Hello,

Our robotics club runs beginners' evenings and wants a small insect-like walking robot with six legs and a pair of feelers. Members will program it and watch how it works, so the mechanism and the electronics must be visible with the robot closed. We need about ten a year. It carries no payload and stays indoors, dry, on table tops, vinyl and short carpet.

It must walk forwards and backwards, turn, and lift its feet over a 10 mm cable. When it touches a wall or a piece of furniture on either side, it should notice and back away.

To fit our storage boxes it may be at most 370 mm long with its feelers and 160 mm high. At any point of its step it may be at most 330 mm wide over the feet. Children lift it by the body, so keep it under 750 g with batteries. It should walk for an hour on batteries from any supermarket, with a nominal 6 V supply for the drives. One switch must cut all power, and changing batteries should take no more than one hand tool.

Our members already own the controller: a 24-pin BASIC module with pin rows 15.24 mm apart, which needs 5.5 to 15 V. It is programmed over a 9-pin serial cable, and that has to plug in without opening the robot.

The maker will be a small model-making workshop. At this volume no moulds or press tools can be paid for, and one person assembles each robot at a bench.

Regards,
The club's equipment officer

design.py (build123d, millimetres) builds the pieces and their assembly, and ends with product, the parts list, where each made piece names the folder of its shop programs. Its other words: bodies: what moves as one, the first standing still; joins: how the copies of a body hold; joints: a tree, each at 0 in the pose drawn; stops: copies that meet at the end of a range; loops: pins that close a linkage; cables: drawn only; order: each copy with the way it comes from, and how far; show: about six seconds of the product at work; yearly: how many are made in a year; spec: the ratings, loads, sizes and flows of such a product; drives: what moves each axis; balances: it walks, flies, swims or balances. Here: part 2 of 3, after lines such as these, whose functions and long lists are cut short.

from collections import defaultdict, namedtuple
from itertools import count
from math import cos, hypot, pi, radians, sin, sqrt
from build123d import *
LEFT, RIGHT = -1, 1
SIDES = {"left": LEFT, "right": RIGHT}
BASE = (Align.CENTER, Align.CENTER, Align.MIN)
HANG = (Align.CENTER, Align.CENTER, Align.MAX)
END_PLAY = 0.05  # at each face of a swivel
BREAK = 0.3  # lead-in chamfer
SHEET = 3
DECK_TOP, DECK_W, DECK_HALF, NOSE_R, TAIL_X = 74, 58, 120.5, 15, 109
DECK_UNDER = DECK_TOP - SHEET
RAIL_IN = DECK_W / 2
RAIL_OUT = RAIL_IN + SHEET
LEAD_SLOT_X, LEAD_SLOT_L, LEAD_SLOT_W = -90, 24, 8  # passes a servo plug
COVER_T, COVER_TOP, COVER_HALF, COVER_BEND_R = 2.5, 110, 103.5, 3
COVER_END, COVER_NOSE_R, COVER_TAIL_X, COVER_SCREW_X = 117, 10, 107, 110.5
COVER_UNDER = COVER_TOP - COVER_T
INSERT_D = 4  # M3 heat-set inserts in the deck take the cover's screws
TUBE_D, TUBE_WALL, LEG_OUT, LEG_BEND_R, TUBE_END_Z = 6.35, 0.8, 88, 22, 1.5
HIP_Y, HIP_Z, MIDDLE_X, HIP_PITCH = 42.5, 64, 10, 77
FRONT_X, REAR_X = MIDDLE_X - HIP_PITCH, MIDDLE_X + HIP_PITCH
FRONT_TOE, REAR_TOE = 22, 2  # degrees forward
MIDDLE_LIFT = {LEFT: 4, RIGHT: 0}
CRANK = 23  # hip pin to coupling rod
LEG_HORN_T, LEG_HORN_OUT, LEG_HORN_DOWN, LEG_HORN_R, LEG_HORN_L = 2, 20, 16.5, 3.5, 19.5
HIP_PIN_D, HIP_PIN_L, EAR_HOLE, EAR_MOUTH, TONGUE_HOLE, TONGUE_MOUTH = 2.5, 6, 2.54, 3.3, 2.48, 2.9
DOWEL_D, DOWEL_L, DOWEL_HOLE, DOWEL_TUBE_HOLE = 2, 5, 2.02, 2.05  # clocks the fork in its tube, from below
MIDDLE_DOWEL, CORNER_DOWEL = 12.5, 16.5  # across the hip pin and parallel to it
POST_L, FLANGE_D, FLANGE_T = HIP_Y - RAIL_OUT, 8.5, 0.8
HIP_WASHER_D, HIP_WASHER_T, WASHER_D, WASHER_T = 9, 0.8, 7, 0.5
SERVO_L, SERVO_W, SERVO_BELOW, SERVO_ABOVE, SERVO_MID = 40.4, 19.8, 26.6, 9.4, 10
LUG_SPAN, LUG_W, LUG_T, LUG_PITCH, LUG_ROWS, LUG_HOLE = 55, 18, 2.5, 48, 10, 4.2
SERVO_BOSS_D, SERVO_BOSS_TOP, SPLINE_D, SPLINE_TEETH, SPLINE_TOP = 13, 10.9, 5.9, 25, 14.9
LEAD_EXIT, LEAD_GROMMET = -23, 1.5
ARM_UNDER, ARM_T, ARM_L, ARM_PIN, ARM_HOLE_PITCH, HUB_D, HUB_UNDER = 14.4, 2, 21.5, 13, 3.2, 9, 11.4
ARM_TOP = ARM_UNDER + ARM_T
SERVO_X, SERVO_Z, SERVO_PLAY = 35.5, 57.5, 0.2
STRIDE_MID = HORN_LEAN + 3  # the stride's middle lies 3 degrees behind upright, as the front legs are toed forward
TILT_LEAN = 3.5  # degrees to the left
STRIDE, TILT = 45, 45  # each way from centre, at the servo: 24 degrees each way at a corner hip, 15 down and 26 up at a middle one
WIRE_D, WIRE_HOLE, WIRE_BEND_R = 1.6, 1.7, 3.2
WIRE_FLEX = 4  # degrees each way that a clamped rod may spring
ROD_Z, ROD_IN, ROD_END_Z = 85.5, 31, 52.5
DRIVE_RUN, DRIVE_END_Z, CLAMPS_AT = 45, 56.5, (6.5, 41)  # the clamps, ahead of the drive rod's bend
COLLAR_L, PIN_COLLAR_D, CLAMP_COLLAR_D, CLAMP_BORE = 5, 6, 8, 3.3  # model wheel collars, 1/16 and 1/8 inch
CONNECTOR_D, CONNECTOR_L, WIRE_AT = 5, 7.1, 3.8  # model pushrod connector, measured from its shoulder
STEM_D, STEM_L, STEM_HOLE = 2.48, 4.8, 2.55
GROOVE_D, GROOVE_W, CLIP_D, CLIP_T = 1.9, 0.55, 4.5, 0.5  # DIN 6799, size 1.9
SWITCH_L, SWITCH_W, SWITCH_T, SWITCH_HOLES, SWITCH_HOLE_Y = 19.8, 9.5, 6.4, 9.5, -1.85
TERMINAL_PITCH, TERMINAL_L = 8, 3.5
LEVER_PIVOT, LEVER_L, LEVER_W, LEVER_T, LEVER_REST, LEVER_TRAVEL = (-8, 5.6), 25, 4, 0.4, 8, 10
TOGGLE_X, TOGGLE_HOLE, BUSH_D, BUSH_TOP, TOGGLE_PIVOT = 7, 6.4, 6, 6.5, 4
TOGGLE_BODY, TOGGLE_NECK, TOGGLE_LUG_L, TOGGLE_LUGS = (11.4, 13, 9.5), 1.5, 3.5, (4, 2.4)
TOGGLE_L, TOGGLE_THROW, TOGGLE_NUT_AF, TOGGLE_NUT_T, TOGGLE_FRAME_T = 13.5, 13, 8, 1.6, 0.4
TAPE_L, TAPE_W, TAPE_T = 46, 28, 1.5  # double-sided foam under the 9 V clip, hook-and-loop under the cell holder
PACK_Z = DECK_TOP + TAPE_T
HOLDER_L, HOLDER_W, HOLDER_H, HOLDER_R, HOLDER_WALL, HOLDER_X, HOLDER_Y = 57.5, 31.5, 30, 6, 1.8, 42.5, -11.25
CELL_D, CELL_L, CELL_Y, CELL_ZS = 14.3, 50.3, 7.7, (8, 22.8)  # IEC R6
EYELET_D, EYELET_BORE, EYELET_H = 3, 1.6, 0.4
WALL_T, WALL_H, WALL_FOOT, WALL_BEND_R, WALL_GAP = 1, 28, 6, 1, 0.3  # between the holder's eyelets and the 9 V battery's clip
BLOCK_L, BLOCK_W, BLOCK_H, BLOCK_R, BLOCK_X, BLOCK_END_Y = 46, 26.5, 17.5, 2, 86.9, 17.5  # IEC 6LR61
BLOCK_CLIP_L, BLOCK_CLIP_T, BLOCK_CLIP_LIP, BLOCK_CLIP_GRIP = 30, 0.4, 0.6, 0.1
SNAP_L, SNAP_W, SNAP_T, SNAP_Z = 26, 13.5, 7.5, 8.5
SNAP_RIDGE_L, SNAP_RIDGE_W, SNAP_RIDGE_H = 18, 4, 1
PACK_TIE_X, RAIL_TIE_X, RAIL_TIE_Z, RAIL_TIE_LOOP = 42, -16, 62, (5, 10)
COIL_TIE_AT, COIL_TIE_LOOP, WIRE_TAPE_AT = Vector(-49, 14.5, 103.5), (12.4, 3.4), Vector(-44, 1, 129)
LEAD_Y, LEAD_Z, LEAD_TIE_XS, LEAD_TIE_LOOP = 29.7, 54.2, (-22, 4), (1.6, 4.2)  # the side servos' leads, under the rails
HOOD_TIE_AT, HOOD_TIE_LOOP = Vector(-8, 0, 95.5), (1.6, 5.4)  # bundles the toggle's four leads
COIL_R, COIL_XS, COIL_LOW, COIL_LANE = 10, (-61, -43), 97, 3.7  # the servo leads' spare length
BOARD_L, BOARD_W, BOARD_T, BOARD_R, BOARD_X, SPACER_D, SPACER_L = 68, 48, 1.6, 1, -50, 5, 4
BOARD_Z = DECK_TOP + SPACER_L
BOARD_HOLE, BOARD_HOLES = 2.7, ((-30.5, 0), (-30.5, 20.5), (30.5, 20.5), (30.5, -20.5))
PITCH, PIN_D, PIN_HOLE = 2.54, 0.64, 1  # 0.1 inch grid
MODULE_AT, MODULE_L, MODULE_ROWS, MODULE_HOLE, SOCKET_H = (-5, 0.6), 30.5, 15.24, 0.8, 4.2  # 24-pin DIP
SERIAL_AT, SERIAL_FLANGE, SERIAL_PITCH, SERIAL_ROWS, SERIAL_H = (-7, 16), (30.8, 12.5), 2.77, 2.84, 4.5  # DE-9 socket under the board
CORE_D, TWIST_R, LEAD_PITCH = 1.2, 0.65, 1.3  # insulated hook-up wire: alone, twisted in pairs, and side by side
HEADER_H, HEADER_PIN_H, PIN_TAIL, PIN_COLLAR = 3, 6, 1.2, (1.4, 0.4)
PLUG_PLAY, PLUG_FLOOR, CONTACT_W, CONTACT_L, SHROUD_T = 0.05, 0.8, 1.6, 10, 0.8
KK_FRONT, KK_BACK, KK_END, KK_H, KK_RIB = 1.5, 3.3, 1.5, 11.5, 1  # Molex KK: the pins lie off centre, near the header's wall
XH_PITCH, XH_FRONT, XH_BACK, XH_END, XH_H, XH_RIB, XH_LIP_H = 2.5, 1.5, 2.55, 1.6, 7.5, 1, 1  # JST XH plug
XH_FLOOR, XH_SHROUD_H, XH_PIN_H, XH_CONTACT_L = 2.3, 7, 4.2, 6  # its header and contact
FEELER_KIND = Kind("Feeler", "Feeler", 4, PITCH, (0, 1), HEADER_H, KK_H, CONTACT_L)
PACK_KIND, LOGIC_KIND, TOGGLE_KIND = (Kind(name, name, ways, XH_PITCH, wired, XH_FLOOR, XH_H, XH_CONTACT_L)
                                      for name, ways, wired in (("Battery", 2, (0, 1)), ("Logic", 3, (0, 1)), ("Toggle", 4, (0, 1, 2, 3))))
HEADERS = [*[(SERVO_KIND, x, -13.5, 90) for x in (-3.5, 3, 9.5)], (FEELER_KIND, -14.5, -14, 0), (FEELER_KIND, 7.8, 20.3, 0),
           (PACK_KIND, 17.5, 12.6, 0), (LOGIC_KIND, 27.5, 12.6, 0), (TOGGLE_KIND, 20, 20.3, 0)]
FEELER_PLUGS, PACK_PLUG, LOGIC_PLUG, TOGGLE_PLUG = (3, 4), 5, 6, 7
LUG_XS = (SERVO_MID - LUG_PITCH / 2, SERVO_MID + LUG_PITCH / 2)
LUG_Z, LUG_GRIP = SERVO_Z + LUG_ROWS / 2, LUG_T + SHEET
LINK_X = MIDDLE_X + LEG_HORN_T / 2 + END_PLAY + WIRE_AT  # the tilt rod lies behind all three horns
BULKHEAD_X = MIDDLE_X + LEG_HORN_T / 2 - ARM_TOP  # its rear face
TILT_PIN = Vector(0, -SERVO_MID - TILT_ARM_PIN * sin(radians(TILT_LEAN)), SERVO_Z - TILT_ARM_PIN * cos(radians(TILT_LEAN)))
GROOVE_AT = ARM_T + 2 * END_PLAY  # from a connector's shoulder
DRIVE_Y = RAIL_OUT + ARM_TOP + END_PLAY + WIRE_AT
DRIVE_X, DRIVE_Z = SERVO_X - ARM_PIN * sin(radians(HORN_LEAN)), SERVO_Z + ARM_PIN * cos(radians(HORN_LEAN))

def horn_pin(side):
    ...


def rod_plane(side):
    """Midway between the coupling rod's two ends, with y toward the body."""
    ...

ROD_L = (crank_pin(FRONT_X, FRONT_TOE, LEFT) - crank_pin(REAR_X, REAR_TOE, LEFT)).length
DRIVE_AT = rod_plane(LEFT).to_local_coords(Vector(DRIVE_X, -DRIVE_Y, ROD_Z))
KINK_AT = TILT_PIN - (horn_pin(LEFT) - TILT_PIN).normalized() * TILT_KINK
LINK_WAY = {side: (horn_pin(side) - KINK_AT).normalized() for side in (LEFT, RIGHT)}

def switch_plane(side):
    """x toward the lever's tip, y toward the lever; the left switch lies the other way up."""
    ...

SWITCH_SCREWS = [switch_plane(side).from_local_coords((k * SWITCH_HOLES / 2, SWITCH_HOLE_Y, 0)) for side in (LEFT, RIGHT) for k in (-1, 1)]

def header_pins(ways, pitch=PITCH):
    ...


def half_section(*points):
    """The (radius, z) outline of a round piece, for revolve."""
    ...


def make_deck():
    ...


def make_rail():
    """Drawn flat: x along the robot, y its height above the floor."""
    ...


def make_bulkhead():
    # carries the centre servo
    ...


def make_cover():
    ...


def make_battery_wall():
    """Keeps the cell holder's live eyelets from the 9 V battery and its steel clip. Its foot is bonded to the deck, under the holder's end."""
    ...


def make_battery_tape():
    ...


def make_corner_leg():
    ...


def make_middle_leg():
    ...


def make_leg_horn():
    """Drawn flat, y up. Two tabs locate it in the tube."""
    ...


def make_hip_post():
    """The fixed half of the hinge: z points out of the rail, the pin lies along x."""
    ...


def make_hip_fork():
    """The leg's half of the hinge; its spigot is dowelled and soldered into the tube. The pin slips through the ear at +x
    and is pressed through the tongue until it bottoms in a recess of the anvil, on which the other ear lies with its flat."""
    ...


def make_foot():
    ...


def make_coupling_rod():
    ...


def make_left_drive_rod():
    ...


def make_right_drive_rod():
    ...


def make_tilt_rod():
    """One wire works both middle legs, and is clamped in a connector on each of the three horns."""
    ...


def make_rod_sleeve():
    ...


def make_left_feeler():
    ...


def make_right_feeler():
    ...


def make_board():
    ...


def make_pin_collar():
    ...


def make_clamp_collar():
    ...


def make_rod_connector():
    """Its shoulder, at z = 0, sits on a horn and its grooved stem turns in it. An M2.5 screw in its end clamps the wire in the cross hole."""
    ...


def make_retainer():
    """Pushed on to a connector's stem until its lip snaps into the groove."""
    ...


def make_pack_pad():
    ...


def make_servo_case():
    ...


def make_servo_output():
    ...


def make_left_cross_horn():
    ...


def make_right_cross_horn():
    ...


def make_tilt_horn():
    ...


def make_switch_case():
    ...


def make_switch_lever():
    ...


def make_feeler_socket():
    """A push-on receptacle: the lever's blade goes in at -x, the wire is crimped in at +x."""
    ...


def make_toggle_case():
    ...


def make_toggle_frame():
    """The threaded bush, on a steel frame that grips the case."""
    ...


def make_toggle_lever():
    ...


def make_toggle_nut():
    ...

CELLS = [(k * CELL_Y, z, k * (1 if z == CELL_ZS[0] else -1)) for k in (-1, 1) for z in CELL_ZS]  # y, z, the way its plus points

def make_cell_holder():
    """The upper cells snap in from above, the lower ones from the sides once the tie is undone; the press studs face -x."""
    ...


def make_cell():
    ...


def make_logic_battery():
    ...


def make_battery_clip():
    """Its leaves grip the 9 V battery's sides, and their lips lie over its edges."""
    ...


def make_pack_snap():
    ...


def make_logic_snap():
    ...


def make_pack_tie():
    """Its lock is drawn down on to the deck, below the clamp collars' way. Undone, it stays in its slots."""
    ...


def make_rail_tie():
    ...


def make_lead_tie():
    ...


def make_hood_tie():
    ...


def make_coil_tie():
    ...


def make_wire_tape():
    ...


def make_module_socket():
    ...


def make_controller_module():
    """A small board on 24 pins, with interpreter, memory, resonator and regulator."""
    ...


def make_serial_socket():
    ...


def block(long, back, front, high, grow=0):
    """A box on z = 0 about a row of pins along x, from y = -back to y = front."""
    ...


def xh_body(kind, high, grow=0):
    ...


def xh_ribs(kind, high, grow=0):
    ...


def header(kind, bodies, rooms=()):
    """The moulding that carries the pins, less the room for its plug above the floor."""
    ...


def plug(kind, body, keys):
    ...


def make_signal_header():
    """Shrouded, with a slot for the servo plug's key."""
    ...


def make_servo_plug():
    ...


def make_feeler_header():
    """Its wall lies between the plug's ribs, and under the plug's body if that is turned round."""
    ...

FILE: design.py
def make_feeler_plug():
    long = (FEELER_KIND.ways - 1) * PITCH + 2 * KK_END
    ribs = [Pos(k * (long - KK_RIB) / 2, KK_FRONT) * block(KK_RIB, BREAK, SHROUD_T, KK_H - BREAK) for k in (-1, 1)]
    return plug(FEELER_KIND, block(long, KK_BACK, KK_FRONT, KK_H), ribs)


def xh_header(kind):
    """Shrouded, with a slot for each of its own plug's ribs."""
    return header(kind, [xh_body(kind, XH_SHROUD_H, PLUG_PLAY + SHROUD_T)], [xh_body(kind, XH_H, PLUG_PLAY), *xh_ribs(kind, XH_H, PLUG_PLAY)])


def xh_plug(kind):
    lip = Pos(Z=XH_H - XH_LIP_H - BREAK) * xh_body(kind, XH_LIP_H, SHROUD_T)  # to pull it by
    return plug(kind, xh_body(kind, XH_H), [*xh_ribs(kind, XH_H - BREAK), lip])


def make_battery_header():
    return xh_header(PACK_KIND)


def make_battery_plug():
    return xh_plug(PACK_KIND)


def make_logic_header():
    return xh_header(LOGIC_KIND)


def make_logic_plug():
    return xh_plug(LOGIC_KIND)


def make_toggle_header():
    return xh_header(TOGGLE_KIND)


def make_toggle_plug():
    return xh_plug(TOGGLE_KIND)


def header_pin(high):
    with BuildPart() as p:
        Cylinder(PIN_D / 2, high, align=BASE)
        Cylinder(PIN_D / 2, BOARD_T + PIN_TAIL, align=HANG)
        Cylinder(PIN_COLLAR[0] / 2, PIN_COLLAR[1], align=BASE)
    return p.part


def crimp_contact(long, pin):
    with BuildPart() as p:
        Box(CONTACT_W, CONTACT_W, long, align=BASE)
        Cylinder(PIN_D / 2 - 0.01, pin, align=BASE, mode=Mode.SUBTRACT)
        Box(CONTACT_W, PIN_D / 2, pin + 1, align=BASE, mode=Mode.SUBTRACT)  # slit: two leaves spring on the pin
    return p.part


def make_plug_contact():
    return crimp_contact(CONTACT_L, HEADER_PIN_H)


def make_power_contact():
    return crimp_contact(XH_CONTACT_L, XH_PIN_H)


# ---------------------------------------------------------------- standard parts

CAP_HEADS, PAN_HEADS, NUTS = {2.5: (4.5, 2.5, 2), 3: (5.5, 3, 2.5)}, {2: (4, 1.6), 2.5: (5, 2.1), 3: (5.6, 2.4)}, {2: (4, 1.6, 2.2), 2.5: (5, 2, 2.75), 3: (5.5, 2.4, 4)}
BUTTON_HEADS, CHEESE_HEADS, HEX_HEADS = {3: (5.7, 1.65, 2)}, {2.5: (4.5, 1.8, 0.6)}, {3: (5.5, 2)}


def shank(d, length):
    return [(d / 2, 0), (d / 2, 0.12 * d - length), (0.38 * d, -length), (0, -length)]


def cap_screw(d, length):
    across, high, key = CAP_HEADS[d]
    with BuildPart() as p:
        revolve(half_section((0, high), (0.45 * across, high), (across / 2, 0.9 * high), (across / 2, 0), *shank(d, length)))
        with BuildSketch(Plane.XY.offset(high)):
            RegularPolygon(key / 2, 6, major_radius=False)
        extrude(amount=-0.55 * high, mode=Mode.SUBTRACT)
    return p.part


def pan_screw(d, length):
    across, high = PAN_HEADS[d]
    with BuildPart() as p:
        revolve(half_section((0, high), (0.29 * across, high), (across / 2, 0.45 * high), (across / 2, 0), *shank(d, length)))
        with Locations((0, 0, high)):
            Box(0.5 * across, 0.2 * d, 1.2 * high, mode=Mode.SUBTRACT)
            Box(0.2 * d, 0.5 * across, 1.2 * high, mode=Mode.SUBTRACT)
    return p.part


def cheese_screw(d, length):
    across, high, slot = CHEESE_HEADS[d]
    with BuildPart() as p:
        revolve(half_section((0, high), (0.45 * across, high), (across / 2, 0.85 * high), (across / 2, 0), *shank(d, length)))
        with Locations((0, 0, high)):
            Box(slot, 2 * across, high, mode=Mode.SUBTRACT)
    return p.part


def hex_screw(d, length):
    flats, high = HEX_HEADS[d]
    with BuildPart() as p:
        with BuildSketch():
            RegularPolygon(flats / 2, 6, major_radius=False)
        extrude(amount=high)
        revolve(half_section((0, high), (0.48 * flats, high), (0.6 * flats, 0.8 * high), (0.6 * flats, 0), (0, 0)), mode=Mode.INTERSECT)
        revolve(half_section((0, 0), *shank(d, length)))
    return p.part


def set_screw(d, length):
    with BuildPart() as p:
        revolve(half_section((0, 0), *shank(d, length)))
        with BuildSketch():
            RegularPolygon(d / 4, 6, major_radius=False)
        extrude(amount=-1.2, mode=Mode.SUBTRACT)
    return p.part


def button_screw(d, length):
    across, high, key = BUTTON_HEADS[d]
    with BuildPart() as p:
        revolve(half_section((0, high), (0.2 * across, high), (0.455 * across, 0.4 * high), (across / 2, 0.15 * high), (across / 2, 0), *shank(d, length)))
        with BuildSketch(Plane.XY.offset(high)):
            RegularPolygon(key / 2, 6, major_radius=False)
        extrude(amount=-0.6 * high, mode=Mode.SUBTRACT)
    return p.part


def lock_nut(d):
    flats, high, over_insert = NUTS[d]
    with BuildPart() as p:
        with BuildSketch():
            RegularPolygon(flats / 2, 6, major_radius=False)
        extrude(amount=high)
        revolve(half_section((0, high), (0.47 * flats, high), (0.4 * flats, over_insert), (0, over_insert)))
        Hole(d / 2)
    return p.part


def make_stem_clip():
    with BuildPart() as p:
        with BuildSketch():
            Circle(CLIP_D / 2)
            Circle(GROOVE_D / 2, mode=Mode.SUBTRACT)
            Rectangle(CLIP_D, 0.85 * GROOVE_D, align=(Align.MIN, Align.CENTER), mode=Mode.SUBTRACT)
        extrude(amount=CLIP_T)
    return p.part


def ring(bore, across, high):
    with BuildPart() as p:
        Cylinder(across / 2, high, align=BASE)
        Hole(bore / 2)
    return p.part


def make_cover_insert():
    with BuildPart() as p:
        Cylinder(INSERT_D / 2, SHEET, align=HANG)
        Hole(1.5)
    return p.part


def dowel(d, length):
    with BuildPart() as p:
        Cylinder(d / 2, length, align=BASE)
        chamfer(p.edges().filter_by(GeomType.CIRCLE), d / 10)
    return p.part


# ---------------------------------------------------------------- places

def at(origin, z_dir=(0, 0, 1), x_dir=None):
    return Plane(origin, x_dir=x_dir, z_dir=z_dir).location


def axis_of(place, way=(0, 0, 1)):
    return (place * Pos(*way)).position - place.position


FLIP = Rot(180, 0, 0)
# legs 1 to 6: left front, left rear, right front, right rear, left middle, right middle
LEGS = [(x, side, toe) for side in (LEFT, RIGHT) for x, toe in ((FRONT_X, FRONT_TOE), (REAR_X, REAR_TOE))] + [(MIDDLE_X, side, 0) for side in (LEFT, RIGHT)]
leg_at = [Location((x, side * HIP_Y, HIP_Z), (0, 0, side * (90 + toe))) * Rot(Y=-MIDDLE_LIFT[side] * (x == MIDDLE_X)) for x, side, toe in LEGS]
pin_ways = [(1, 0, 0) if x == MIDDLE_X else (0, 0, 1) for x, _, _ in LEGS]
post_at = [at(leg.position, (0, side, 0), pin) for leg, pin, (_, side, _) in zip(leg_at, pin_ways, LEGS)]
fork_at = [at(leg.position, axis_of(leg, (1, 0, 0)), pin) for leg, pin in zip(leg_at, pin_ways)]
dowel_at = [leg * Pos(MIDDLE_DOWEL if x == MIDDLE_X else CORNER_DOWEL, 0, -TUBE_D / 2) for leg, (x, _, _) in zip(leg_at, LEGS)]
hip_screw_at = [post * Pos(Z=-POST_L - SHEET) * FLIP for post in post_at]
pin_collar_at = [leg * Pos(CRANK, 0, -TUBE_D / 2 - 2 * END_PLAY - COLLAR_L / 2) * Rot(Z=90 * (1 if (x < 0) == (side > 0) else -1)) for leg, (x, side, _) in zip(leg_at[:4], LEGS)]

# servos 1 to 3: left, right, centre
servo_at = [at((SERVO_X, side * RAIL_OUT, SERVO_Z), (0, side, 0), (1, 0, 0)) for side in (LEFT, RIGHT)] + [at((BULKHEAD_X, -SERVO_MID, SERVO_Z), (1, 0, 0), (0, 1, 0))]
horn_at = [at(servo.position, axis_of(servo), way) for servo, way in zip(servo_at, [(DRIVE_X - SERVO_X, 0, DRIVE_Z - SERVO_Z)] * 2 + [TILT_PIN - Vector(0, -SERVO_MID, SERVO_Z)])]
# z runs from a lug screw's head to its nut. The right servo's screws are turned round, so that a straight driver reaches them
lug_at = [Pos(Z=LUG_ROWS / 2) * servo * Pos(x, 0, (LUG_T - SHEET) / 2) * turn for servo, turn in zip(servo_at, (Rot(), FLIP, Rot())) for x in LUG_XS]
drive_at = [rod_plane(side).location * Pos(-side * DRIVE_AT.X, ROD_IN, WIRE_D) for side in (LEFT, RIGHT)]
clamp_at = [drive * at((side * x, 0, CLAMP_BORE / 2 - 1.5 * WIRE_D), (1, 0, 0), (0, 0, 1)) for drive, side in zip(drive_at, (LEFT, RIGHT)) for x in CLAMPS_AT]

# connectors 1 to 5: left and right side horn, left and right leg horn, tilt horn
link_x = Vector(LINK_X, 0, 0)
wire_at = [*[at((DRIVE_X, side * DRIVE_Y, DRIVE_Z), (0, side, 0), (0, 0, 1)) for side in (LEFT, RIGHT)],
           *[at(link_x + pin, (1, 0, 0), LINK_WAY[side]) for pin, side in ((horn_pin(LEFT), LEFT), (horn_pin(RIGHT), RIGHT), (TILT_PIN, LEFT))]]
connector_at = [place * Pos(Z=-WIRE_AT) for place in wire_at]
retainer_at = [place * Pos(Z=-GROOVE_AT) * FLIP for place in connector_at[:4]]
clip_at = connector_at[4] * Pos(Z=-GROOVE_AT - GROOVE_W) * Rot(Z=-90)

lever_at = [switch_plane(side).location * Pos(*LEVER_PIVOT) * Rot(Z=LEVER_REST) for side in (LEFT, RIGHT)]
feeler_at = [at((lever * Pos(LEVER_L + 1, 0, 0)).position, x_dir=axis_of(lever, (1, 0, 0))) for lever in lever_at]
toggle_at = Pos(TOGGLE_X, 0, COVER_TOP)
holder_at = Pos(HOLDER_X, HOLDER_Y, PACK_Z)
pack_snap_at = holder_at * at((-HOLDER_L / 2, 0, SNAP_Z), (-1, 0, 0), (0, 1, 0))
block_at = at((BLOCK_X, BLOCK_END_Y, PACK_Z + BLOCK_CLIP_T + BLOCK_H / 2), (0, 1, 0), (1, 0, 0))
stud_at = [Pos(BOARD_X + x, y, 0) for x, y in BOARD_HOLES]
module_at, serial_at = Pos(BOARD_X, 0, BOARD_Z + BOARD_T) * Pos(*MODULE_AT), Pos(BOARD_X, 0, BOARD_Z) * Pos(*SERIAL_AT) * Rot(Y=180)
coil_tie_at = [Pos(COIL_TIE_AT), Location((COIL_XS[1] + COIL_R, COIL_TIE_AT.Y - COIL_R, (COIL_TIE_AT.Z + 0.7 + COIL_LOW) / 2), (0, 0, -90))]
header_at = [Location((BOARD_X + x, y, BOARD_Z + BOARD_T), (0, 0, turn)) for _, x, y, turn in HEADERS]
plug_at = [place * Pos(Z=kind.floor) for place, (kind, *_) in zip(header_at, HEADERS)]
pin_at = [[place * Pos(x, y) for x, y in header_pins(kind.ways, kind.pitch)] for place, (kind, *_) in zip(header_at, HEADERS)]
contact_at = [[row[k] * Pos(Z=kind.floor + PLUG_FLOOR) for k in kind.wired] for row, (kind, *_) in zip(pin_at, HEADERS)]

if __name__ == "__main__":
    rail, corner_leg, middle_leg, leg_horn, post, fork, foot = make_rail(), make_corner_leg(), make_middle_leg(), make_leg_horn(), make_hip_post(), make_hip_fork(), make_foot()
    coupling_rod, sleeve, pin_collar, clamp_collar = make_coupling_rod(), make_rod_sleeve(), make_pin_collar(), make_clamp_collar()
    rod_connector, retainer, coil_tie, lead_tie = make_rod_connector(), make_retainer(), make_coil_tie(), make_lead_tie()
    case, output, cell, rail_tie = make_servo_case(), make_servo_output(), make_cell(), make_rail_tie()
    switch_case, switch_lever, socket = make_switch_case(), make_switch_lever(), make_feeler_socket()
    signal_header, feeler_header, servo_plug, feeler_plug = make_signal_header(), make_feeler_header(), make_servo_plug(), make_feeler_plug()
    signal_pin, feeler_pin, contact = header_pin(HEADER_H + HEADER_PIN_H), header_pin(HEADER_H + HEADER_PIN_H), make_plug_contact()
    battery_pin, logic_pin, toggle_pin, power_contact = *[header_pin(XH_FLOOR + XH_PIN_H) for _ in range(3)], make_power_contact()
    hip_pin, fork_dowel = dowel(HIP_PIN_D, HIP_PIN_L), dowel(DOWEL_D, DOWEL_L)
    hip_washer, hip_lock, hip_screw = ring(3.2, HIP_WASHER_D, HIP_WASHER_T), ring(3.2, WASHER_D, WASHER_T), button_screw(3, 6)
    lug_washer, lug_screw, horn_screw = ring(3.2, WASHER_D, WASHER_T), button_screw(3, 12), pan_screw(2.5, 8)
    cover_washer, cover_screw, cover_insert = ring(3.2, WASHER_D, WASHER_T), hex_screw(3, 6), make_cover_insert()
    wire_screw, clamp_screw, collar_screw = cheese_screw(2.5, 3), cap_screw(3, 4), set_screw(3, 3)
    board_screw, spacer, switch_screw, nut_m3, nut_m25, nut_m2 = pan_screw(2.5, 12), ring(2.5, SPACER_D, SPACER_L), pan_screw(2, 12), lock_nut(3), lock_nut(2.5), lock_nut(2)
    assembly = Compound(children=[
        Pos(Z=DECK_UNDER) * make_deck(),  # Deck-1
        *[Location((0, y, 0), (90, 0, 0)) * rail for y in (-RAIL_IN, RAIL_OUT)],  # Rail
        at((BULKHEAD_X - SHEET, 0, 0), (1, 0, 0), (0, 1, 0)) * make_bulkhead(),  # Bulkhead-1
        Pos(Z=DECK_TOP) * make_cover(),  # Cover-1
        *[Pos(k * COVER_SCREW_X, 0, DECK_TOP + COVER_T) * cover_washer for k in (-1, 1)],  # Cover washer
        *[Pos(k * COVER_SCREW_X, 0, DECK_TOP + COVER_T + WASHER_T) * Rot(Z=30) * cover_screw for k in (-1, 1)],  # Cover screw
        *[Pos(k * COVER_SCREW_X, 0, DECK_UNDER) * FLIP * cover_insert for k in (-1, 1)],  # Cover insert
        *[place * corner_leg for place in leg_at[:4]],  # Corner leg
        *[place * middle_leg for place in leg_at[4:]],  # Middle leg
        *[place * Location((0, LEG_HORN_T / 2, 0), (90, 0, 0)) * leg_horn for place in leg_at[4:]],  # Leg horn
        *[place * Pos(LEG_OUT, 0, -HIP_Z) * foot for place in leg_at],  # Foot
        *[place * fork for place in fork_at],  # Hip fork
        *[place * fork_dowel for place in dowel_at],  # Fork dowel
        *[place * post for place in post_at],  # Hip post
        *[place * Rot(Y=90) * Pos(Z=-HIP_PIN_L / 2) * hip_pin for place in post_at],  # Hip pin
        *[place * hip_washer for place in hip_screw_at],  # Hip washer
        *[place * Pos(Z=HIP_WASHER_T) * hip_lock for place in hip_screw_at],  # Hip lock washer
        *[place * Pos(Z=HIP_WASHER_T + WASHER_T) * hip_screw for place in hip_screw_at],  # Hip screw
        *[place * case for place in servo_at],  # Servo case
        *[place * output for place in horn_at],  # Servo output
        horn_at[0] * make_left_cross_horn(),  # Left cross horn-1
        horn_at[1] * make_right_cross_horn(),  # Right cross horn-1
        horn_at[2] * make_tilt_horn(),  # Tilt horn-1
        *[place * Pos(Z=ARM_TOP) * horn_screw for place in horn_at],  # Horn screw
        *[place * Pos(Z=z) * lug_washer for z in (LUG_GRIP / 2, -LUG_GRIP / 2 - WASHER_T) for place in lug_at],  # Servo washer
        *[place * Pos(Z=-LUG_GRIP / 2 - WASHER_T) * FLIP * lug_screw for place in lug_at],  # Servo screw
        *[place * Pos(Z=LUG_GRIP / 2 + WASHER_T) * Rot(Z=30) * nut_m3 for place in lug_at],  # Servo nut
        *[place * rod_connector for place in connector_at],  # Rod connector
        *[place * Pos(Z=WIRE_D / 2 + 3) * wire_screw for place in wire_at],  # Connector screw
        *[place * retainer for place in retainer_at],  # Retainer
        clip_at * make_stem_clip(),  # Stem clip-1
        *[rod_plane(side).location * coupling_rod for side in (LEFT, RIGHT)],  # Coupling rod
        drive_at[0] * make_left_drive_rod(),  # Left drive rod-1
        drive_at[1] * make_right_drive_rod(),  # Right drive rod-1
        *[place * clamp_collar for place in clamp_at],  # Clamp collar
        *[place * Rot(Y=90) * Pos(Z=2 * WIRE_D - CLAMP_BORE / 2 + 4) * clamp_screw for place in clamp_at],  # Clamp screw
        *[place * Pos(CRANK, 0, TUBE_D / 2 + END_PLAY) * sleeve for place in leg_at[:4]],  # Rod sleeve
        *[place * pin_collar for place in pin_collar_at],  # Pin collar
        *[place * Rot(Y=90) * Pos(Z=WIRE_D / 2 + 3) * collar_screw for place in pin_collar_at],  # Collar screw
        Pos(link_x + KINK_AT) * make_tilt_rod(),  # Tilt rod-1
        Pos(HOLDER_X, HOLDER_Y - (HOLDER_W - TAPE_W) / 2, DECK_TOP) * make_pack_pad(),  # Pack pad-1
        Location((BLOCK_X + (TAPE_W - BLOCK_W) / 2, BLOCK_END_Y - BLOCK_L / 2, DECK_TOP), (0, 0, 90)) * make_battery_tape(),  # Battery tape-1
        holder_at * make_cell_holder(),  # Cell holder-1
        Pos(HOLDER_X + HOLDER_L / 2 + EYELET_H + WALL_GAP, HOLDER_Y, DECK_TOP) * make_battery_wall(),  # Battery wall-1
        *[holder_at * at((-way * CELL_L / 2, y, z), (way, 0, 0)) * cell for y, z, way in CELLS],  # Cell
        pack_snap_at * make_pack_snap(),  # Pack snap-1
        block_at * Pos(Z=-BLOCK_L / 2) * make_battery_clip(),  # Battery clip-1
        block_at * make_logic_battery(),  # Logic battery-1
        block_at * make_logic_snap(),  # Logic snap-1
        Pos(PACK_TIE_X, HOLDER_Y, DECK_UNDER) * make_pack_tie(),  # Pack tie-1
        *[Pos(RAIL_TIE_X, side * (RAIL_OUT - RAIL_TIE_LOOP[0] / 2), RAIL_TIE_Z - RAIL_TIE_LOOP[1]) * rail_tie for side in (LEFT, RIGHT)],  # Rail tie
        *[Pos(x, -LEAD_Y, LEAD_Z - LEAD_TIE_LOOP[1] / 2) * lead_tie for x in LEAD_TIE_XS],  # Lead tie
        Pos(HOOD_TIE_AT) * Pos(Z=-HOOD_TIE_LOOP[1] / 2) * make_hood_tie(),  # Hood tie-1
        *[place * Pos(Z=-COIL_TIE_LOOP[1] / 2) * coil_tie for place in coil_tie_at],  # Coil tie
        Pos(WIRE_TAPE_AT) * make_wire_tape(),  # Wire tape-1
        *[place * Pos(Z=DECK_UNDER) * FLIP * board_screw for place in stud_at],  # Board screw
        *[place * Pos(Z=DECK_TOP) * spacer for place in stud_at],  # Board spacer
        Pos(BOARD_X, 0, BOARD_Z) * make_board(),  # Board-1
        *[place * Pos(Z=BOARD_Z + BOARD_T) * nut_m25 for place in stud_at],  # Board nut
        module_at * make_module_socket(),  # Module socket-1
        module_at * Pos(Z=SOCKET_H) * make_controller_module(),  # Controller module-1
        serial_at * make_serial_socket(),  # Serial socket-1
        *[place * signal_header for place in header_at[:3]],  # Signal header
        *[header_at[n] * feeler_header for n in FEELER_PLUGS],  # Feeler header
        header_at[PACK_PLUG] * make_battery_header(),  # Battery header-1
        header_at[LOGIC_PLUG] * make_logic_header(),  # Logic header-1
        header_at[TOGGLE_PLUG] * make_toggle_header(),  # Toggle header-1
        *[place * signal_pin for row in pin_at[:3] for place in row],  # Signal pin
        *[place * feeler_pin for n in FEELER_PLUGS for place in pin_at[n]],  # Feeler pin
        *[place * battery_pin for place in pin_at[PACK_PLUG]],  # Battery pin
        *[place * logic_pin for place in pin_at[LOGIC_PLUG]],  # Logic pin
        *[place * toggle_pin for place in pin_at[TOGGLE_PLUG]],  # Toggle pin
        *[place * contact for row in contact_at[:PACK_PLUG] for place in row],  # Plug contact
        *[place * power_contact for row in contact_at[PACK_PLUG:] for place in row],  # Power contact
        *[place * servo_plug for place in plug_at[:3]],  # Servo plug
        *[plug_at[n] * feeler_plug for n in FEELER_PLUGS],  # Feeler plug
        plug_at[PACK_PLUG] * make_battery_plug(),  # Battery plug-1
        plug_at[LOGIC_PLUG] * make_logic_plug(),  # Logic plug-1
        plug_at[TOGGLE_PLUG] * make_toggle_plug(),  # Toggle plug-1
        toggle_at * make_toggle_case(),  # Toggle switch-1
        toggle_at * make_toggle_frame(),  # Toggle frame-1
        toggle_at * Pos(Z=TOGGLE_PIVOT) * Rot(Y=TOGGLE_THROW) * make_toggle_lever(),  # Toggle lever-1
        toggle_at * make_toggle_nut(),  # Toggle nut-1
        *[switch_plane(side).location * switch_case for side in (LEFT, RIGHT)],  # Feeler switch
        *[place * switch_lever for place in lever_at],  # Switch lever

        *[Pos(v.X, v.Y, COVER_TOP + SWITCH_T) * switch_screw for v in SWITCH_SCREWS],  # Switch screw
        *[Pos(v.X, v.Y, COVER_UNDER) * FLIP * nut_m2 for v in SWITCH_SCREWS],  # Switch nut
        *[place * Pos(LEVER_L, 0, 0) * socket for place in lever_at],  # Feeler socket
        feeler_at[0] * make_left_feeler(),  # Left feeler-1
        feeler_at[1] * make_right_feeler(),  # Right feeler-1
    ])


# ---------------------------------------------------------------- wiring

def xyz(v):
    return [round(c, 3) for c in Vector(v)]


def cable(colour, points, first=None, last=None):
    points = [Vector(p) for p in points]
    steps = [b - a for a, b in zip(points, points[1:])]
    ways = [Vector(first or steps[0]), *[a / a.length**2 + b / b.length**2 for a, b in zip(steps, steps[1:])], Vector(last or steps[-1])]
    return {"d": CORE_D, "finish": f"{colour} plastic", "through": [["frame", xyz(p), xyz(w.normalized())] for p, w in zip(points, ways)]}


def plug_end(number, pin):
    kind = HEADERS[number][0]
    return pin_at[number][pin].position + Vector(0, 0, kind.floor + kind.high)


def into_plug(number, pin, away, radius=6.5):
    """A quarter turn into a plug, coming from the side that away points to, and down to its contact."""
    kind, end, away = HEADERS[number][0], plug_end(number, pin), Vector(away).normalized()
    turn = [end + (away * (1 - cos(radians(a))) + Vector(UP) * sin(radians(a))) * radius for a in (90, 45, 0)]
    return [*turn, end - Vector(0, 0, kind.high - PLUG_FLOOR - kind.contact)]


def twisted(line, turns, phase):
    """One wire of a pair that is twisted about a centre line; it starts phase degrees round from the line's right side."""
    path, steps = Edge.make_spline([Vector(p) for p in line]), round(6 * turns)
    spokes = [(path % (k / steps)).cross(Vector(UP)).normalized().rotate(Axis((0, 0, 0), path % (k / steps)), phase + 360 * turns * k / steps) for k in range(steps + 1)]
    return [path @ (k / steps) + spoke * TWIST_R for k, spoke in enumerate(spokes)]


def servo_lead(number, servo, upright):
    """Black, red and white side by side from a servo's grommet to its plug: first one above the other, then lying flat."""
    start, out = (servo * Pos(SERVO_MID - SERVO_L / 2 - LEAD_GROMMET, 0, LEAD_EXIT)).position, axis_of(servo, (-1, 0, 0))
    line = [(start, Vector(UP)), *[(Vector(p), Vector(UP)) for p in upright[:-1]], (Vector(upright[-1]), Vector(0, 1, 0)), *coil(number)]
    return [cable(colour, [*(p + across * CORE_D * (1 - pin) for p, across in line), *into_plug(number, pin, BEHIND, drop_radius(number))], out, DOWN)
            for pin, colour in enumerate(("black", RED, "white"))]


def under_rail(side):
    """Over the tilt rod, then along the rail's lower edge and through its tie. The right one keeps clear of the serial plug."""
    along = [(x, side * LEAD_Y, LEAD_Z) for x in (LEAD_TIE_XS[1] + 1.5, LEAD_TIE_XS[1] - 1.5, RAIL_TIE_X, -28)]
    inward = [(-44, -28, 55), (-60, -19, 58), (-80, -COIL_LANE, 63.5)] if side == LEFT else [(-62, LEAD_Y, LEAD_Z), (-75, 27, LEAD_Z), (-81, 16, 56), (-87, 6, 63)]
    return [(18, side * 12.5, 58.3), (14.5, side * 19.5, 58), (11, side * 27, 55.5), *along, *inward]


def drop_radius(number):
    """The lead to the farthest plug arches over the other two, and all three clear the regulator."""
    return 10 - 1.7 * number


def coil(number):
    """Up through the deck and in front of the board, then one and a half times round above it, through a tie.
    Each point comes with the way across the lead."""
    lane, tie, (front, rear), across = COIL_LANE * (number - 1), COIL_TIE_AT, COIL_XS, Vector(0, 1, 0)
    r, mid, plug = COIL_R + lane, tie.Y - COIL_R, plug_end(number, 1)
    upper, lower, last = tie.Z + 0.7, tie.Z - 0.7, plug.Z + drop_radius(number)

    def half_turn(x, y, radius, first, z0, z1, points=5):
        spokes = [across.rotate(Axis.Z, -first - 45 * k) for k in range(points)]
        return [(Vector(x, y, z0 + (z1 - z0) * k / 4) + spoke * radius, spoke) for k, spoke in enumerate(spokes)]

    rise = [(LEAD_SLOT_X, lane, DECK_UNDER + 1), (LEAD_SLOT_X, lane, 84), (-84, lane + 3, 98), (-68, tie.Y + lane - 2, upper), (tie.X - 4, tie.Y + lane, upper)]
    sweep = (tie.Y + lane - plug.Y) / 2
    return [*[(Vector(p), across) for p in rise], *half_turn(rear, mid, r, 0, upper, COIL_LOW), *half_turn(front, mid, r, 180, COIL_LOW, lower),
            (Vector(tie.X + 3, tie.Y + lane, lower), across), *half_turn(rear + 7 + lane, plug.Y + sweep, sweep, 0, lower + 1, last, 4)]


def feeler_lead(n, pin, colour, place, rise, phase):
    """From a switch's terminal up to the tape, then twisted with its fellow over the cover's edge and in to the plug."""
    side, (fall, turns, away) = (LEFT, RIGHT)[n], FEELER_FALLS[n]
    start = switch_plane(side).from_local_coords((-pin * TERMINAL_PITCH, -SWITCH_W / 2 - TERMINAL_L / 2, side * 1.4))
    taped = [WIRE_TAPE_AT + Vector(x, *place) for x in (-7, -4, 4, 6)]
    return cable(colour, [start, start + Vector(0.5, 0, 5), *rise, *taped, *twisted(fall, turns, phase), *into_plug(FEELER_PLUGS[n], pin, away, 5)], UP, DOWN)


def toggle_lug(i, pole):
    return Vector(TOGGLE_X + i * TOGGLE_LUGS[0], pole * TOGGLE_LUGS[1], COVER_UNDER - TOGGLE_NECK - TOGGLE_BODY[2] - TOGGLE_LUG_L / 2)


def toggle_lead(pin, i, pole):
    """From a lug through the hood's tie, one above the other through a slack bight, and down into the toggle plug."""
    lug, level = toggle_lug(i, pole), Vector(0, 0, LEAD_PITCH * (1.5 - pin))
    start = [lug - Vector(0.4, 0, 0)] if i else [lug + Vector(x, pole * y, 0) + level * rise for x, y, rise in ((0, 1, 0), (-1.2, 3.9, 0.1), (-4.1, 5.1, 0.4), (-7, 3.9, 0.7), (-10, -0.6, 1))]
    tied = [HOOD_TIE_AT + Vector(x, 0, 0) + level for x in (0.8, -1.5)]
    return cable(RED, [*start, *tied, *[Vector(p) + level for p in HOOD_BIGHT], *into_plug(TOGGLE_PLUG, pin, BEHIND, 6.8 + level.Z)], AHEAD if i else (0, pole, 0), DOWN)


UP, DOWN, AHEAD, BEHIND = (0, 0, 1), (0, 0, -1), (-1, 0, 0), (1, 0, 0)
RED, PINK, GREEN = "#c8283c", "#e0408c", "#8cd28c"
pack_out, logic_out = (pack_snap_at * Pos(Z=SNAP_T + SNAP_RIDGE_H)).position, (block_at * Pos(-SNAP_L / 2, 0, 2)).position
# left and right pair: centre line, turns, and the side from which it enters its plug
FEELER_FALLS = (([(-33, -2, 128), (-30, -11, 124), (-36, -25, 117), (-47, -33, 109), (-57, -31, 102), (-62.5, -26, 99.8)], 2.75, (1, -3, 0)),
                ([(-32, 4, 128), (-25, 16, 121.5), (-21, 28, 114), (-24, 35, 107), (-31, 35, 101.5), (-36.5, 30, 99.8)], 3.5, (1, 1, 0)))
PACK_RUN = [pack_out, (-2, -10.5, 86.5), (-12, -6.5, 91.5), (-22, -2, 94), (-28.5, 3, 94.4)]
HOOD_BIGHT = [(-12.7, 1.8, 96.3), (-14.5, 6, 97.5), (-12.7, 10.2, 98.5), (-8.5, 12, 98.8), (4, 12.5, 98), (8.2, 14.3, 97.7), (10, 18.5, 97.4), (8.2, 22.7, 97.1), (4, 24.5, 96.8), (-11, 21.5, 96)]

# Supply rails
#   6 V, 2.4 A: four AA cells, pack snap, two-way battery plug, a 2.6 A resettable fuse, toggle plug, the toggle's left pole and back,
#       a P-channel transistor against reversed cells, the three servos. At the walking mean of 0.75 A they get 5.35 V from fresh cells,
#       and 4.25 V from cells run down to 1.1 V. The pack snap's leads are too short to reach the 9 V battery.
#   9 V, 60 mA: block battery, logic snap, three-way logic plug, a 0.2 A resettable fuse, toggle plug, the toggle's right pole and back,
#       a Schottky diode against a reversed battery, the controller module and the regulator
#   5 V, 3 mA: the regulator, for the infrared receiver and the pull-ups
#   The toggle is the stop: it cuts both batteries.
# Each servo holds its own driver and potentiometer, and takes 0.8 A stalled. Left, centre and right servo: leads to
#   servo plugs 1, 2 and 3, pulses from P0, P1 and P2. Left and right feeler switch: feeler plugs 1 and 2, inputs P3 and P4.
#   Each of these five ports has 470 ohms in series.
# No lead runs from a battery to the cover. Its three plugs are pulled from the open sides; left in, they let it rise 70 mm, and it needs 32.
cables = [
    *servo_lead(0, servo_at[0], under_rail(LEFT)),
    *servo_lead(1, servo_at[2], [(-30, -25.3, 57.5), (-34.5, -26.8, 57.5), (-47, -22, 59), (-62, -10, 61.5), (-80, 0, 63.5)]),
    *servo_lead(2, servo_at[1], under_rail(RIGHT)),
    feeler_lead(0, 0, GREEN, (-0.6, 0.6), [(-79, -19, 131), (-64, -7, 134.5)], 225),
    feeler_lead(0, 1, "black", (-0.6, -0.6), [(-73, -14, 130), (-61, -5, 131.5)], 45),
    feeler_lead(1, 0, PINK, (0.6, -0.6), [(-79, 19, 127), (-62, 7, 130)], 135),
    feeler_lead(1, 1, "black", (0.6, 0.6), [(-75, 19, 132), (-62, 9, 134)], 315),
    *[cable(colour, [*twisted(PACK_RUN, 2.5, 180 * pin), *into_plug(PACK_PLUG, pin, (1, -3, 0), 5)], AHEAD, DOWN) for pin, colour in enumerate((RED, "black"))],
    *[cable(colour, [*[Vector(p) + Vector(0, 0, LEAD_PITCH * (0.5 - pin)) for p in (logic_out, (58, 22, 82), (35, 24, 78.5), (12, 17, 81), (-4, 13, 90))],
                     *into_plug(LOGIC_PLUG, pin, BEHIND, 6 - LEAD_PITCH * pin)], AHEAD, DOWN) for pin, colour in enumerate((RED, "black"))],
    *[toggle_lead(pin, *lug) for pin, lug in enumerate(((0, LEFT), (-1, LEFT), (-1, RIGHT), (0, RIGHT)))],
]

# ---------------------------------------------------------------- assembly order

LEG_NAMES = ["left front leg", "left rear leg", "right front leg", "right rear leg", "left middle leg", "right middle leg"]
TUBES = [f"Corner leg-{n}" for n in range(1, 5)] + ["Middle leg-1", "Middle leg-2"]
DRIVE_RODS, CROSS_HORNS, FEELERS = (["Left " + name + "-1", "Right " + name + "-1"] for name in ("drive rod", "cross horn", "feeler"))
SOCKETS = ["Module socket-1", "Serial socket-1"]


def copies(name, *numbers):
    return [f"{name}-{n}" for n in numbers]


def numbered(rows):
    """Rows of piece names as rows of copies, numbered in their order."""
    numbers = defaultdict(lambda: count(1))
    return [[f"{name}-{next(numbers[name])}" for name in row] for row in rows]


KINDS = [kind for kind, *_ in HEADERS]
HEADER_COPIES, PLUG_COPIES = numbered([[f"{kind.header} header" for kind in KINDS], [f"{kind.plug} plug" for kind in KINDS]])
PIN_COPIES = numbered([[f"{kind.header} pin"] * kind.ways for kind in KINDS])
CONTACT_COPIES = numbered([["Power contact" if kind.pitch == XH_PITCH else "Plug contact"] * len(kind.wired) for kind in KINDS])


def put(names, way=None, travel=15):
    names = [names] if isinstance(names, str) else names
    return {"put": names, "from": xyz(way), "travel": travel} if way else {"put": names}


def leg_steps(n):
    """The ears' holes and faces get a synthetic grease that is safe on polycarbonate, before the post goes in."""
    inward = -axis_of(fork_at[n - 1])
    horn = [put(f"Leg horn-{n - 4}", DOWN)] if n > 4 else []
    return {"group": LEG_NAMES[n - 1], "steps": [put(TUBES[n - 1]), put(f"Hip fork-{n}", inward), put(f"Fork dowel-{n}", axis_of(dowel_at[n - 1], DOWN)), *horn,
                                                 put(f"Hip post-{n}", inward), put(f"Hip pin-{n}", pin_ways[n - 1]), put(f"Foot-{n}", DOWN)]}


def rail_steps(n, name, side):
    """The legs are screwed to the loose rail on the bench, where a straight driver has a free way. 0.15 N m clamps it with 250 N, which the
    wave washer keeps up: 9 MPa under the flange, and 4 more or less as the leg is loaded. In service a short key reaches the screws from below."""
    legs = (2 * n - 1, 2 * n, n + 4)
    return {"group": f"{name} side", "steps": [put(f"Rail-{n}"), *[put("@" + LEG_NAMES[k - 1], (0, side, 0)) for k in legs],
                                               *[put(copies(part, *legs), (0, -side, 0)) for part in ("Hip washer", "Hip lock washer", "Hip screw")]]}


def lug_steps(n):
    """The centre servo is screwed to the loose bulkhead on the bench. A straight driver reaches the left servo's screws through the right rail's holes
    while these are empty, and the right servo's from outside. They are tightened to 0.2 N m, 11 MPa under the washer."""
    lugs = (2 * n - 1, 2 * n)
    out = axis_of(lug_at[lugs[0] - 1])
    return [{"put": copies(part, *[k + skip for k in lugs]), "path": [xyz(out * travel), [0, 0, -25]]}
            for part, skip, travel in (("Servo washer", 0, 2.5), ("Servo nut", 0, 2.5), ("Servo washer", 6, -2.5), ("Servo screw", 0, -12.5))]


def side_groups(n, name, side):
    out, corners = (0, side, 0), (2 * n - 1, 2 * n)
    rod = [put(f"Coupling rod-{n}"), {"put": copies("Clamp collar", *corners), "along": f"Coupling rod-{n}"},
           {"put": [DRIVE_RODS[n - 1]], "path": [xyz(axis_of(drive_at[n - 1], (-side, 0, 0)) * DRIVE_RUN), [0, 0, 35]]},
           put(copies("Clamp screw", *corners), UP), put(copies("Rod sleeve", *corners), DOWN, 35)]
    arm = [put(CROSS_HORNS[n - 1]), put(f"Rod connector-{n}", out), put(f"Retainer-{n}", (0, -side, 0))]
    return [{"group": f"{name} arm", "steps": arm}, {"group": f"{name} rods", "steps": rod}]


def side_steps(n, name, side):
    """Clamps and connector are finally tightened with the horn 30 degrees off centre, so that the wires flex equally both ways."""
    out, corners = (0, side, 0), (2 * n - 1, 2 * n)
    return [put([f"Servo case-{n}", f"Servo output-{n}"], DOWN, 25), *lug_steps(n), put(f"@{name} arm", out), put(f"Horn screw-{n}", out),
            put(f"@{name} rods", UP, 40), put(copies("Pin collar", *corners), DOWN),
            *[put(f"Collar screw-{k}", axis_of(pin_collar_at[k - 1], (1, 0, 0)), 8) for k in corners], put(f"Connector screw-{n}", out)]


order = [
    *map(leg_steps, range(1, 7)),
    *[rail_steps(n, name, side) for n, (name, side) in enumerate(SIDES.items(), 1)],
    *[step for n, (name, side) in enumerate(SIDES.items(), 1) for step in side_groups(n, name, side)],
    {"group": "centre drive", "steps": [put(["Servo case-3", "Servo output-3"]), put("Tilt horn-1", BEHIND), put("Horn screw-3", BEHIND)]},
    {"group": "bulkhead", "steps": [put("Bulkhead-1"), put("@centre drive", DOWN, 25), *lug_steps(3)]},
    {"group": "tilt linkage", "steps": [put("Tilt rod-1"), put("Rod connector-5", LINK_WAY[LEFT], 80), put("Rod connector-3", LINK_WAY[LEFT], 25),
                                        put("Rod connector-4", LINK_WAY[RIGHT], 25), put("Connector screw-5", BEHIND)]},
    {"group": "controller", "steps": [put("Board-1"), *[put([body, *pins], UP) for body, pins in zip(HEADER_COPIES, PIN_COPIES)], put("Serial socket-1", DOWN), put("Module socket-1", UP), put("Controller module-1", UP)]},
    *[{"group": f"lead end {n}", "steps": [put(housing), put(contacts, UP)]} for n, (housing, contacts) in enumerate(zip(PLUG_COPIES, CONTACT_COPIES), 1)],
    {"group": "pack", "steps": [put("Cell holder-1"), put("Cell-1", (0, -1, 0), 20), put("Cell-3", (0, 1, 0), 20), put("Cell-2", UP, 20), put("Cell-4", UP, 20), put("Pack snap-1", (-1, 0, 0))]},
    {"group": "logic supply", "steps": [put("Logic battery-1"), put("Logic snap-1", (0, 1, 0))]},
    {"group": "hood", "steps": [put("Cover-1"), {"put": ["Toggle switch-1", "Toggle frame-1", "Toggle lever-1"], "path": [[0, 0, -9.2], [-1.2, 0, -1], [-2.3, 0, -10], [0, 0, -25]]},
                                {"put": ["Toggle nut-1"], "path": [[0, 0, 6.6], [1.1, 0, 1], [2.8, 0, 12]]},
                                *[put([f"Feeler switch-{n}", f"Switch lever-{n}"], UP) for n in (1, 2)], put(copies("Switch screw", 1, 2, 3, 4), UP), put(copies("Switch nut", 1, 2, 3, 4), DOWN, 40)]},
    *[{"group": f"{name} feeler", "steps": [put(f"Feeler socket-{n}"), put(FEELERS[n - 1], axis_of(feeler_at[n - 1], (1, 0, 0)))]} for n, name in enumerate(SIDES, 1)],
    put("Deck-1"),
    put(copies("Cover insert", 1, 2), DOWN),
    put(copies("Board screw", 1, 2, 3, 4), DOWN, 25),
    put(copies("Board spacer", 1, 2, 3, 4), UP),
    put("@controller", UP, 20),
    put(copies("Board nut", 1, 2, 3, 4), UP),
    # the frame is bonded with a light-curing acrylic, which has no solvent to craze the clamped sheet
    put("@bulkhead", DOWN),
    *[put(f"@{name} side", (0, side, 0)) for name, side in SIDES.items()],
    put("Battery wall-1", UP),
    {"put": ["@tilt linkage"], "path": [[STEM_L + 1, 0, 0], [0, 0, -20]]},
    put(copies("Retainer", 3, 4), AHEAD),
    put("Stem clip-1", axis_of(clip_at, (-1, 0, 0)), 8),
    # the tilt rod is clamped once all six feet stand on the table
    put(copies("Connector screw", 3, 4), BEHIND),
    # the pack's tie is threaded while the deck's underside is still open
    put(["Pack pad-1", "Battery tape-1"], UP),
    put("@pack", UP, 30),
    {"put": ["Pack tie-1"], "in_place": "tied"},
    *[step for n, (name, side) in enumerate(SIDES.items(), 1) for step in side_steps(n, name, side)],
    put("Battery clip-1", UP, 25),
    put("@logic supply", UP, 35),
    *[put(f"@lead end {n + 1}", UP) for n in (0, 1, 2, PACK_PLUG, LOGIC_PLUG)],
    {"put": ["Rail tie-1", "Rail tie-2", "Lead tie-1", "Lead tie-2", "Coil tie-1", "Coil tie-2"], "in_place": "tied"},
    put("@hood", UP, 45),
    put(copies("Cover washer", 1, 2), UP, 40),
    put(copies("Cover screw", 1, 2), UP, 40),
    # the cover's three plugs go in through its open sides
    *[{"put": [f"@lead end {n + 1}"], "path": [[0, 0, HEADER_PIN_H + 0.2], [0, 25 * side, 0]]} for n, side in zip((*FEELER_PLUGS, TOGGLE_PLUG), (LEFT, RIGHT, RIGHT))],
    {"put": ["Hood tie-1"], "in_place": "tied"},
    {"put": ["Wire tape-1"], "in_place": "wound"},
    *[put(f"@{name} feeler", axis_of(feeler_at[n], (1, 0, 0))) for n, name in enumerate(SIDES)],
]

# ---------------------------------------------------------------- motion

bodies = {"frame": ["Deck-1"]}
joints, loops = [], []


def hinge(name, on, moves, point, axis, **more):
    joints.append({"name": name, "type": "hinge", "on": on, "moves": moves, "at": xyz(point), "axis": xyz(axis), **more})


for n, name in enumerate(LEG_NAMES, 1):
    bodies[name] = [TUBES[n - 1], f"Hip fork-{n}", f"Fork dowel-{n}", f"Foot-{n}"] + ([f"Leg horn-{n - 4}"] if n > 4 else [])
    hinge(name.replace("leg", "hip"), "frame", name, leg_at[n - 1].position, pin_ways[n - 1])
for n, (name, side) in enumerate(SIDES.items(), 1):
    corners = (2 * n - 1, 2 * n)
    bodies[f"{name} horn"] = [f"Servo output-{n}", CROSS_HORNS[n - 1], f"Horn screw-{n}"]
    bodies[f"{name} connector"] = [f"Rod connector-{n}", f"Retainer-{n}", f"Connector screw-{n}"]
    bodies[f"{name} rods"] = [f"Coupling rod-{n}", *[c for part in ("Rod sleeve", "Pin collar", "Collar screw") for c in copies(part, *corners)]]
    bodies[f"{name} drive rod"] = [DRIVE_RODS[n - 1], *copies("Clamp collar", *corners), *copies("Clamp screw", *corners)]
    bodies[f"{name} feeler"] = [f"Switch lever-{n}", f"Feeler socket-{n}", FEELERS[n - 1]]
    # a positive turn swings that side's feet back
    hinge(f"{name} servo", "frame", f"{name} horn", horn_at[n - 1].position + Vector(0, side * SERVO_ABOVE, 0), (0, 1, 0), range=[STRIDE_MID - STRIDE, STRIDE_MID + STRIDE])
    hinge(f"{name} swivel", f"{name} horn", f"{name} connector", (DRIVE_X, side * (RAIL_OUT + ARM_TOP - ARM_T / 2), DRIVE_Z), (0, 1, 0))
    hinge(f"{name} rod pivot", f"{name} rear leg", f"{name} rods", (leg_at[2 * n - 1] * Pos(CRANK, 0, 0)).position, UP)
    loops.append({"between": [f"{name} rods", f"{name} front leg"], "at": xyz((leg_at[2 * n - 2] * Pos(CRANK, 0, 0)).position), "axis": UP})
    # The connector clamps the drive rod, and the wires spring to follow its arc: 1.5 each way sideways, and 2 each way in height.
    hinge(f"{name} rod bow", f"{name} rods", f"{name} drive rod", (rod_plane(side).location * Pos(side * (ROD_L / 2 - 2 * WIRE_BEND_R), ROD_IN, 0)).position, UP,
          flexes=f"Coupling rod-{n}", range=[-WIRE_FLEX, WIRE_FLEX])
    loops += [{"between": [f"{name} drive rod", f"{name} connector"], "type": "slot", "at": xyz((DRIVE_X, side * DRIVE_Y, DRIVE_Z + k * CONNECTOR_D / 3)), "axis": [0, 1, 0], "along": UP}
              for k in (-1, 1)]
    loops.append({"between": [f"{name} link", f"{name} middle leg"], "at": xyz(horn_pin(side) + Vector(MIDDLE_X, 0, 0)), "axis": [1, 0, 0]})
    # an obstacle pushes the lever in; the spring inside the switch brings it back
    hinge(f"{name} feeler", "frame", f"{name} feeler", lever_at[n - 1].position, (0, 0, -side), range=[0, LEVER_TRAVEL], holds_by="load")
bodies["tilt horn"] = ["Servo output-3", "Tilt horn-1", "Horn screw-3"]
bodies["left link"] = ["Tilt rod-1", *copies("Rod connector", 3, 5), *copies("Connector screw", 3, 5), "Retainer-3", "Stem clip-1"]
bodies["right link"] = ["Rod connector-4", "Connector screw-4", "Retainer-4"]
bodies["toggle"] = ["Toggle lever-1"]
# a positive turn presses the left middle foot down and lifts the right one
hinge("centre servo", "frame", "tilt horn", horn_at[2].position + Vector(SERVO_ABOVE, 0, 0), (1, 0, 0), range=[TILT_LEAN - TILT, TILT_LEAN + TILT])
hinge("left link swivel", "tilt horn", "left link", TILT_PIN + Vector(MIDDLE_X, 0, 0), (1, 0, 0))
hinge("tilt rod flex", "left link", "right link", link_x + KINK_AT, (1, 0, 0), flexes="Tilt rod-1", range=[-WIRE_FLEX, WIRE_FLEX])
hinge("power", "frame", "toggle", toggle_at.position + Vector(0, 0, TOGGLE_PIVOT), (0, -1, 0), range=[0, 2 * TOGGLE_THROW], holds_by=["Toggle frame-1", "Toggle lever-1"])


def stride(side):
    """That side's corner feet swing forward, while the other side's push back."""
    return {"move": {f"{name} servo": STRIDE_MID + (-0.9 if s == side else 0.9) * STRIDE for name, s in SIDES.items()}, "seconds": 0.6}


def lean(side):
    """That side's middle foot presses down, which lifts its corner feet."""
    return {"move": {"centre servo": TILT_LEAN - side * 0.85 * TILT}, "seconds": 0.5}


def made(folder, material, finish, **more):
    return {"folder": folder, "material": material, "finish": finish, **more}


def bought(name, material, finish, grams, **more):
    return {"bought": name, "material": material, "finish": finish, "grams": grams, **more}


def thread(male, d, pitch, start, end, way=UP):
    return [{"male": male, "d": d, "pitch": pitch, "from": xyz(Vector(way) * start), "to": xyz(Vector(way) * end)}]


SERVO = "standard hobby servo S3003, 4.8 to 6 V, stall 0.31 to 0.40 N m"
CROSS_HORN = "four-arm servo horn, 25 teeth"
LEVER_SWITCH = "subminiature switch with long lever, 19.8 x 6.4, 30 V 3 A"
SIGNAL_HEADER, FEELER_HEADER = "shrouded pin header for a J-type servo plug, 3 ways, 2.54 mm, 3 A", "Molex KK polarised pin header, 4 ways, 2.54 mm, 4 A"
BATTERY_HEADER, LOGIC_HEADER, TOGGLE_HEADER = (f"JST B{ways}B-XH-A shrouded pin header, {ways} ways, 2.5 mm, 3 A" for ways in (2, 3, 4))
TOGGLE = "miniature toggle switch DPDT, 30 V 5 A"

product = {
    "name": "Six-legged walking robot",
    "yearly": 10,
    "pieces": {
        "Deck": made("deck", "PC", "clear"),
        "Rail": made("rail", "PC", "clear"),
        "Bulkhead": made("bulkhead", "PC", "clear"),
        "Cover": made("cover", "acrylic", "clear"),
        "Corner leg": made("corner_leg", "copper", "copper"),
        "Middle leg": made("middle_leg", "copper", "copper"),
        "Leg horn": made("leg_horn", "copper", "copper"),
        "Hip post": made("hip_post", "brass C360", "nickel"),
        "Hip fork": made("hip_fork", "brass C360", "nickel"),
        "Coupling rod": made("coupling_rod", "spring steel", "steel"),
        "Left drive rod": made("left_drive_rod", "spring steel", "steel"),
        "Right drive rod": made("right_drive_rod", "spring steel", "steel"),
        "Tilt rod": made("tilt_rod", "spring steel", "steel"),
        "Rod sleeve": made("rod_sleeve", "PA6", "grey plastic"),
        "Left feeler": made("left_feeler", "spring steel", "steel", flexible=True),
        "Right feeler": made("right_feeler", "spring steel", "steel", flexible=True),
        "Battery tape": made("battery_tape", "foam", "white plastic"),
        "Battery wall": made("battery_wall", "PC", "clear"),
        "Board": made("board", "FR4", "green plastic"),
        "Servo case": bought(SERVO, "ABS", "black plastic", 35),
        "Servo output": bought(SERVO, "acetal (POM)", "white plastic", 2, threads=thread(False, 2.5, 0.45, SPLINE_TOP - 7, SPLINE_TOP)),
        "Left cross horn": bought(CROSS_HORN + ", left, one arm cut back", "PA6", "black plastic", 1.5),
        "Right cross horn": bought(CROSS_HORN + ", right, one arm cut back", "PA6", "black plastic", 1.5),
        "Tilt horn": bought("single-arm servo horn, 25 teeth", "PA6", "white plastic", 0.6),
        "Pin collar": bought("wheel collar for 1/16 inch wire, 6 x 5, M3", "brass C360", "nickel", 1, threads=thread(False, 3, 0.5, 0, PIN_COLLAR_D / 2, BEHIND)),
        "Clamp collar": bought("wheel collar for 1/8 inch wire, 8 x 5, M3", "brass C360", "nickel", 1.6, threads=thread(False, 3, 0.5, 0, CLAMP_COLLAR_D / 2, BEHIND)),
        "Rod connector": bought("pushrod connector for 1.6 mm wire and 2 mm horns, M2.5", "brass C360", "brass", 1.1, threads=thread(False, 2.5, 0.45, WIRE_AT, CONNECTOR_L)),
        "Retainer": bought("snap-on nylon retainer for a pushrod connector", "PA6", "black plastic", 0.05),
        "Foot": bought("rubber grommet, 7/32 inch bore", "rubber", "black rubber", 0.8),
        "Feeler switch": bought(LEVER_SWITCH, "PBT-GF30", "black plastic", 1.6),
        "Switch lever": bought(LEVER_SWITCH, "stainless steel 304", "stainless steel", 0.3),
        "Feeler socket": bought("push-on crimp receptacle 4 x 0.4", "brass C260", "brass", 0.3),
        "Toggle switch": bought(TOGGLE, "PBT-GF30", "#1c64c8 plastic", 3),
        "Toggle frame": bought(TOGGLE, "brass C360", "nickel", 2, threads=thread(True, BUSH_D, 0.75, -COVER_T, BUSH_TOP)),
        "Toggle lever": bought(TOGGLE, "brass C360", "chrome", 0.8),
        "Toggle nut": bought("switch bush nut M6 x 0.75", "brass C360", "nickel", 0.3, threads=thread(False, BUSH_D, 0.75, 0, TOGGLE_NUT_T)),
        "Cell holder": bought("battery holder 4 x AA with press studs, 6 V", "ABS", "black plastic", 13),
        "Cell": {"bought": "CELL AA", "finish": "#2e2a1e paint", "grams": 23},
        "Logic battery": bought("9 V block battery 6LR61", "steel DC01", "black paint", 46),
        "Battery clip": bought("spring clip for a 9 V battery", "spring steel", "nickel", 5.5, flexible=True),
        "Pack snap": bought("9 V type battery snap with leads", "PVC", "#28aae1 plastic", 2.5),
        "Logic snap": bought("low 9 V battery snap with leads", "PVC", "black plastic", 2),
        "Pack pad": bought("self-adhesive low-profile hook-and-loop tape, 46 x 28", "fabric", "white plastic", 1),
        "Pack tie": bought("releasable cable tie 2.5 x 200", "PA6", "white plastic", 0.5, flexible=True),
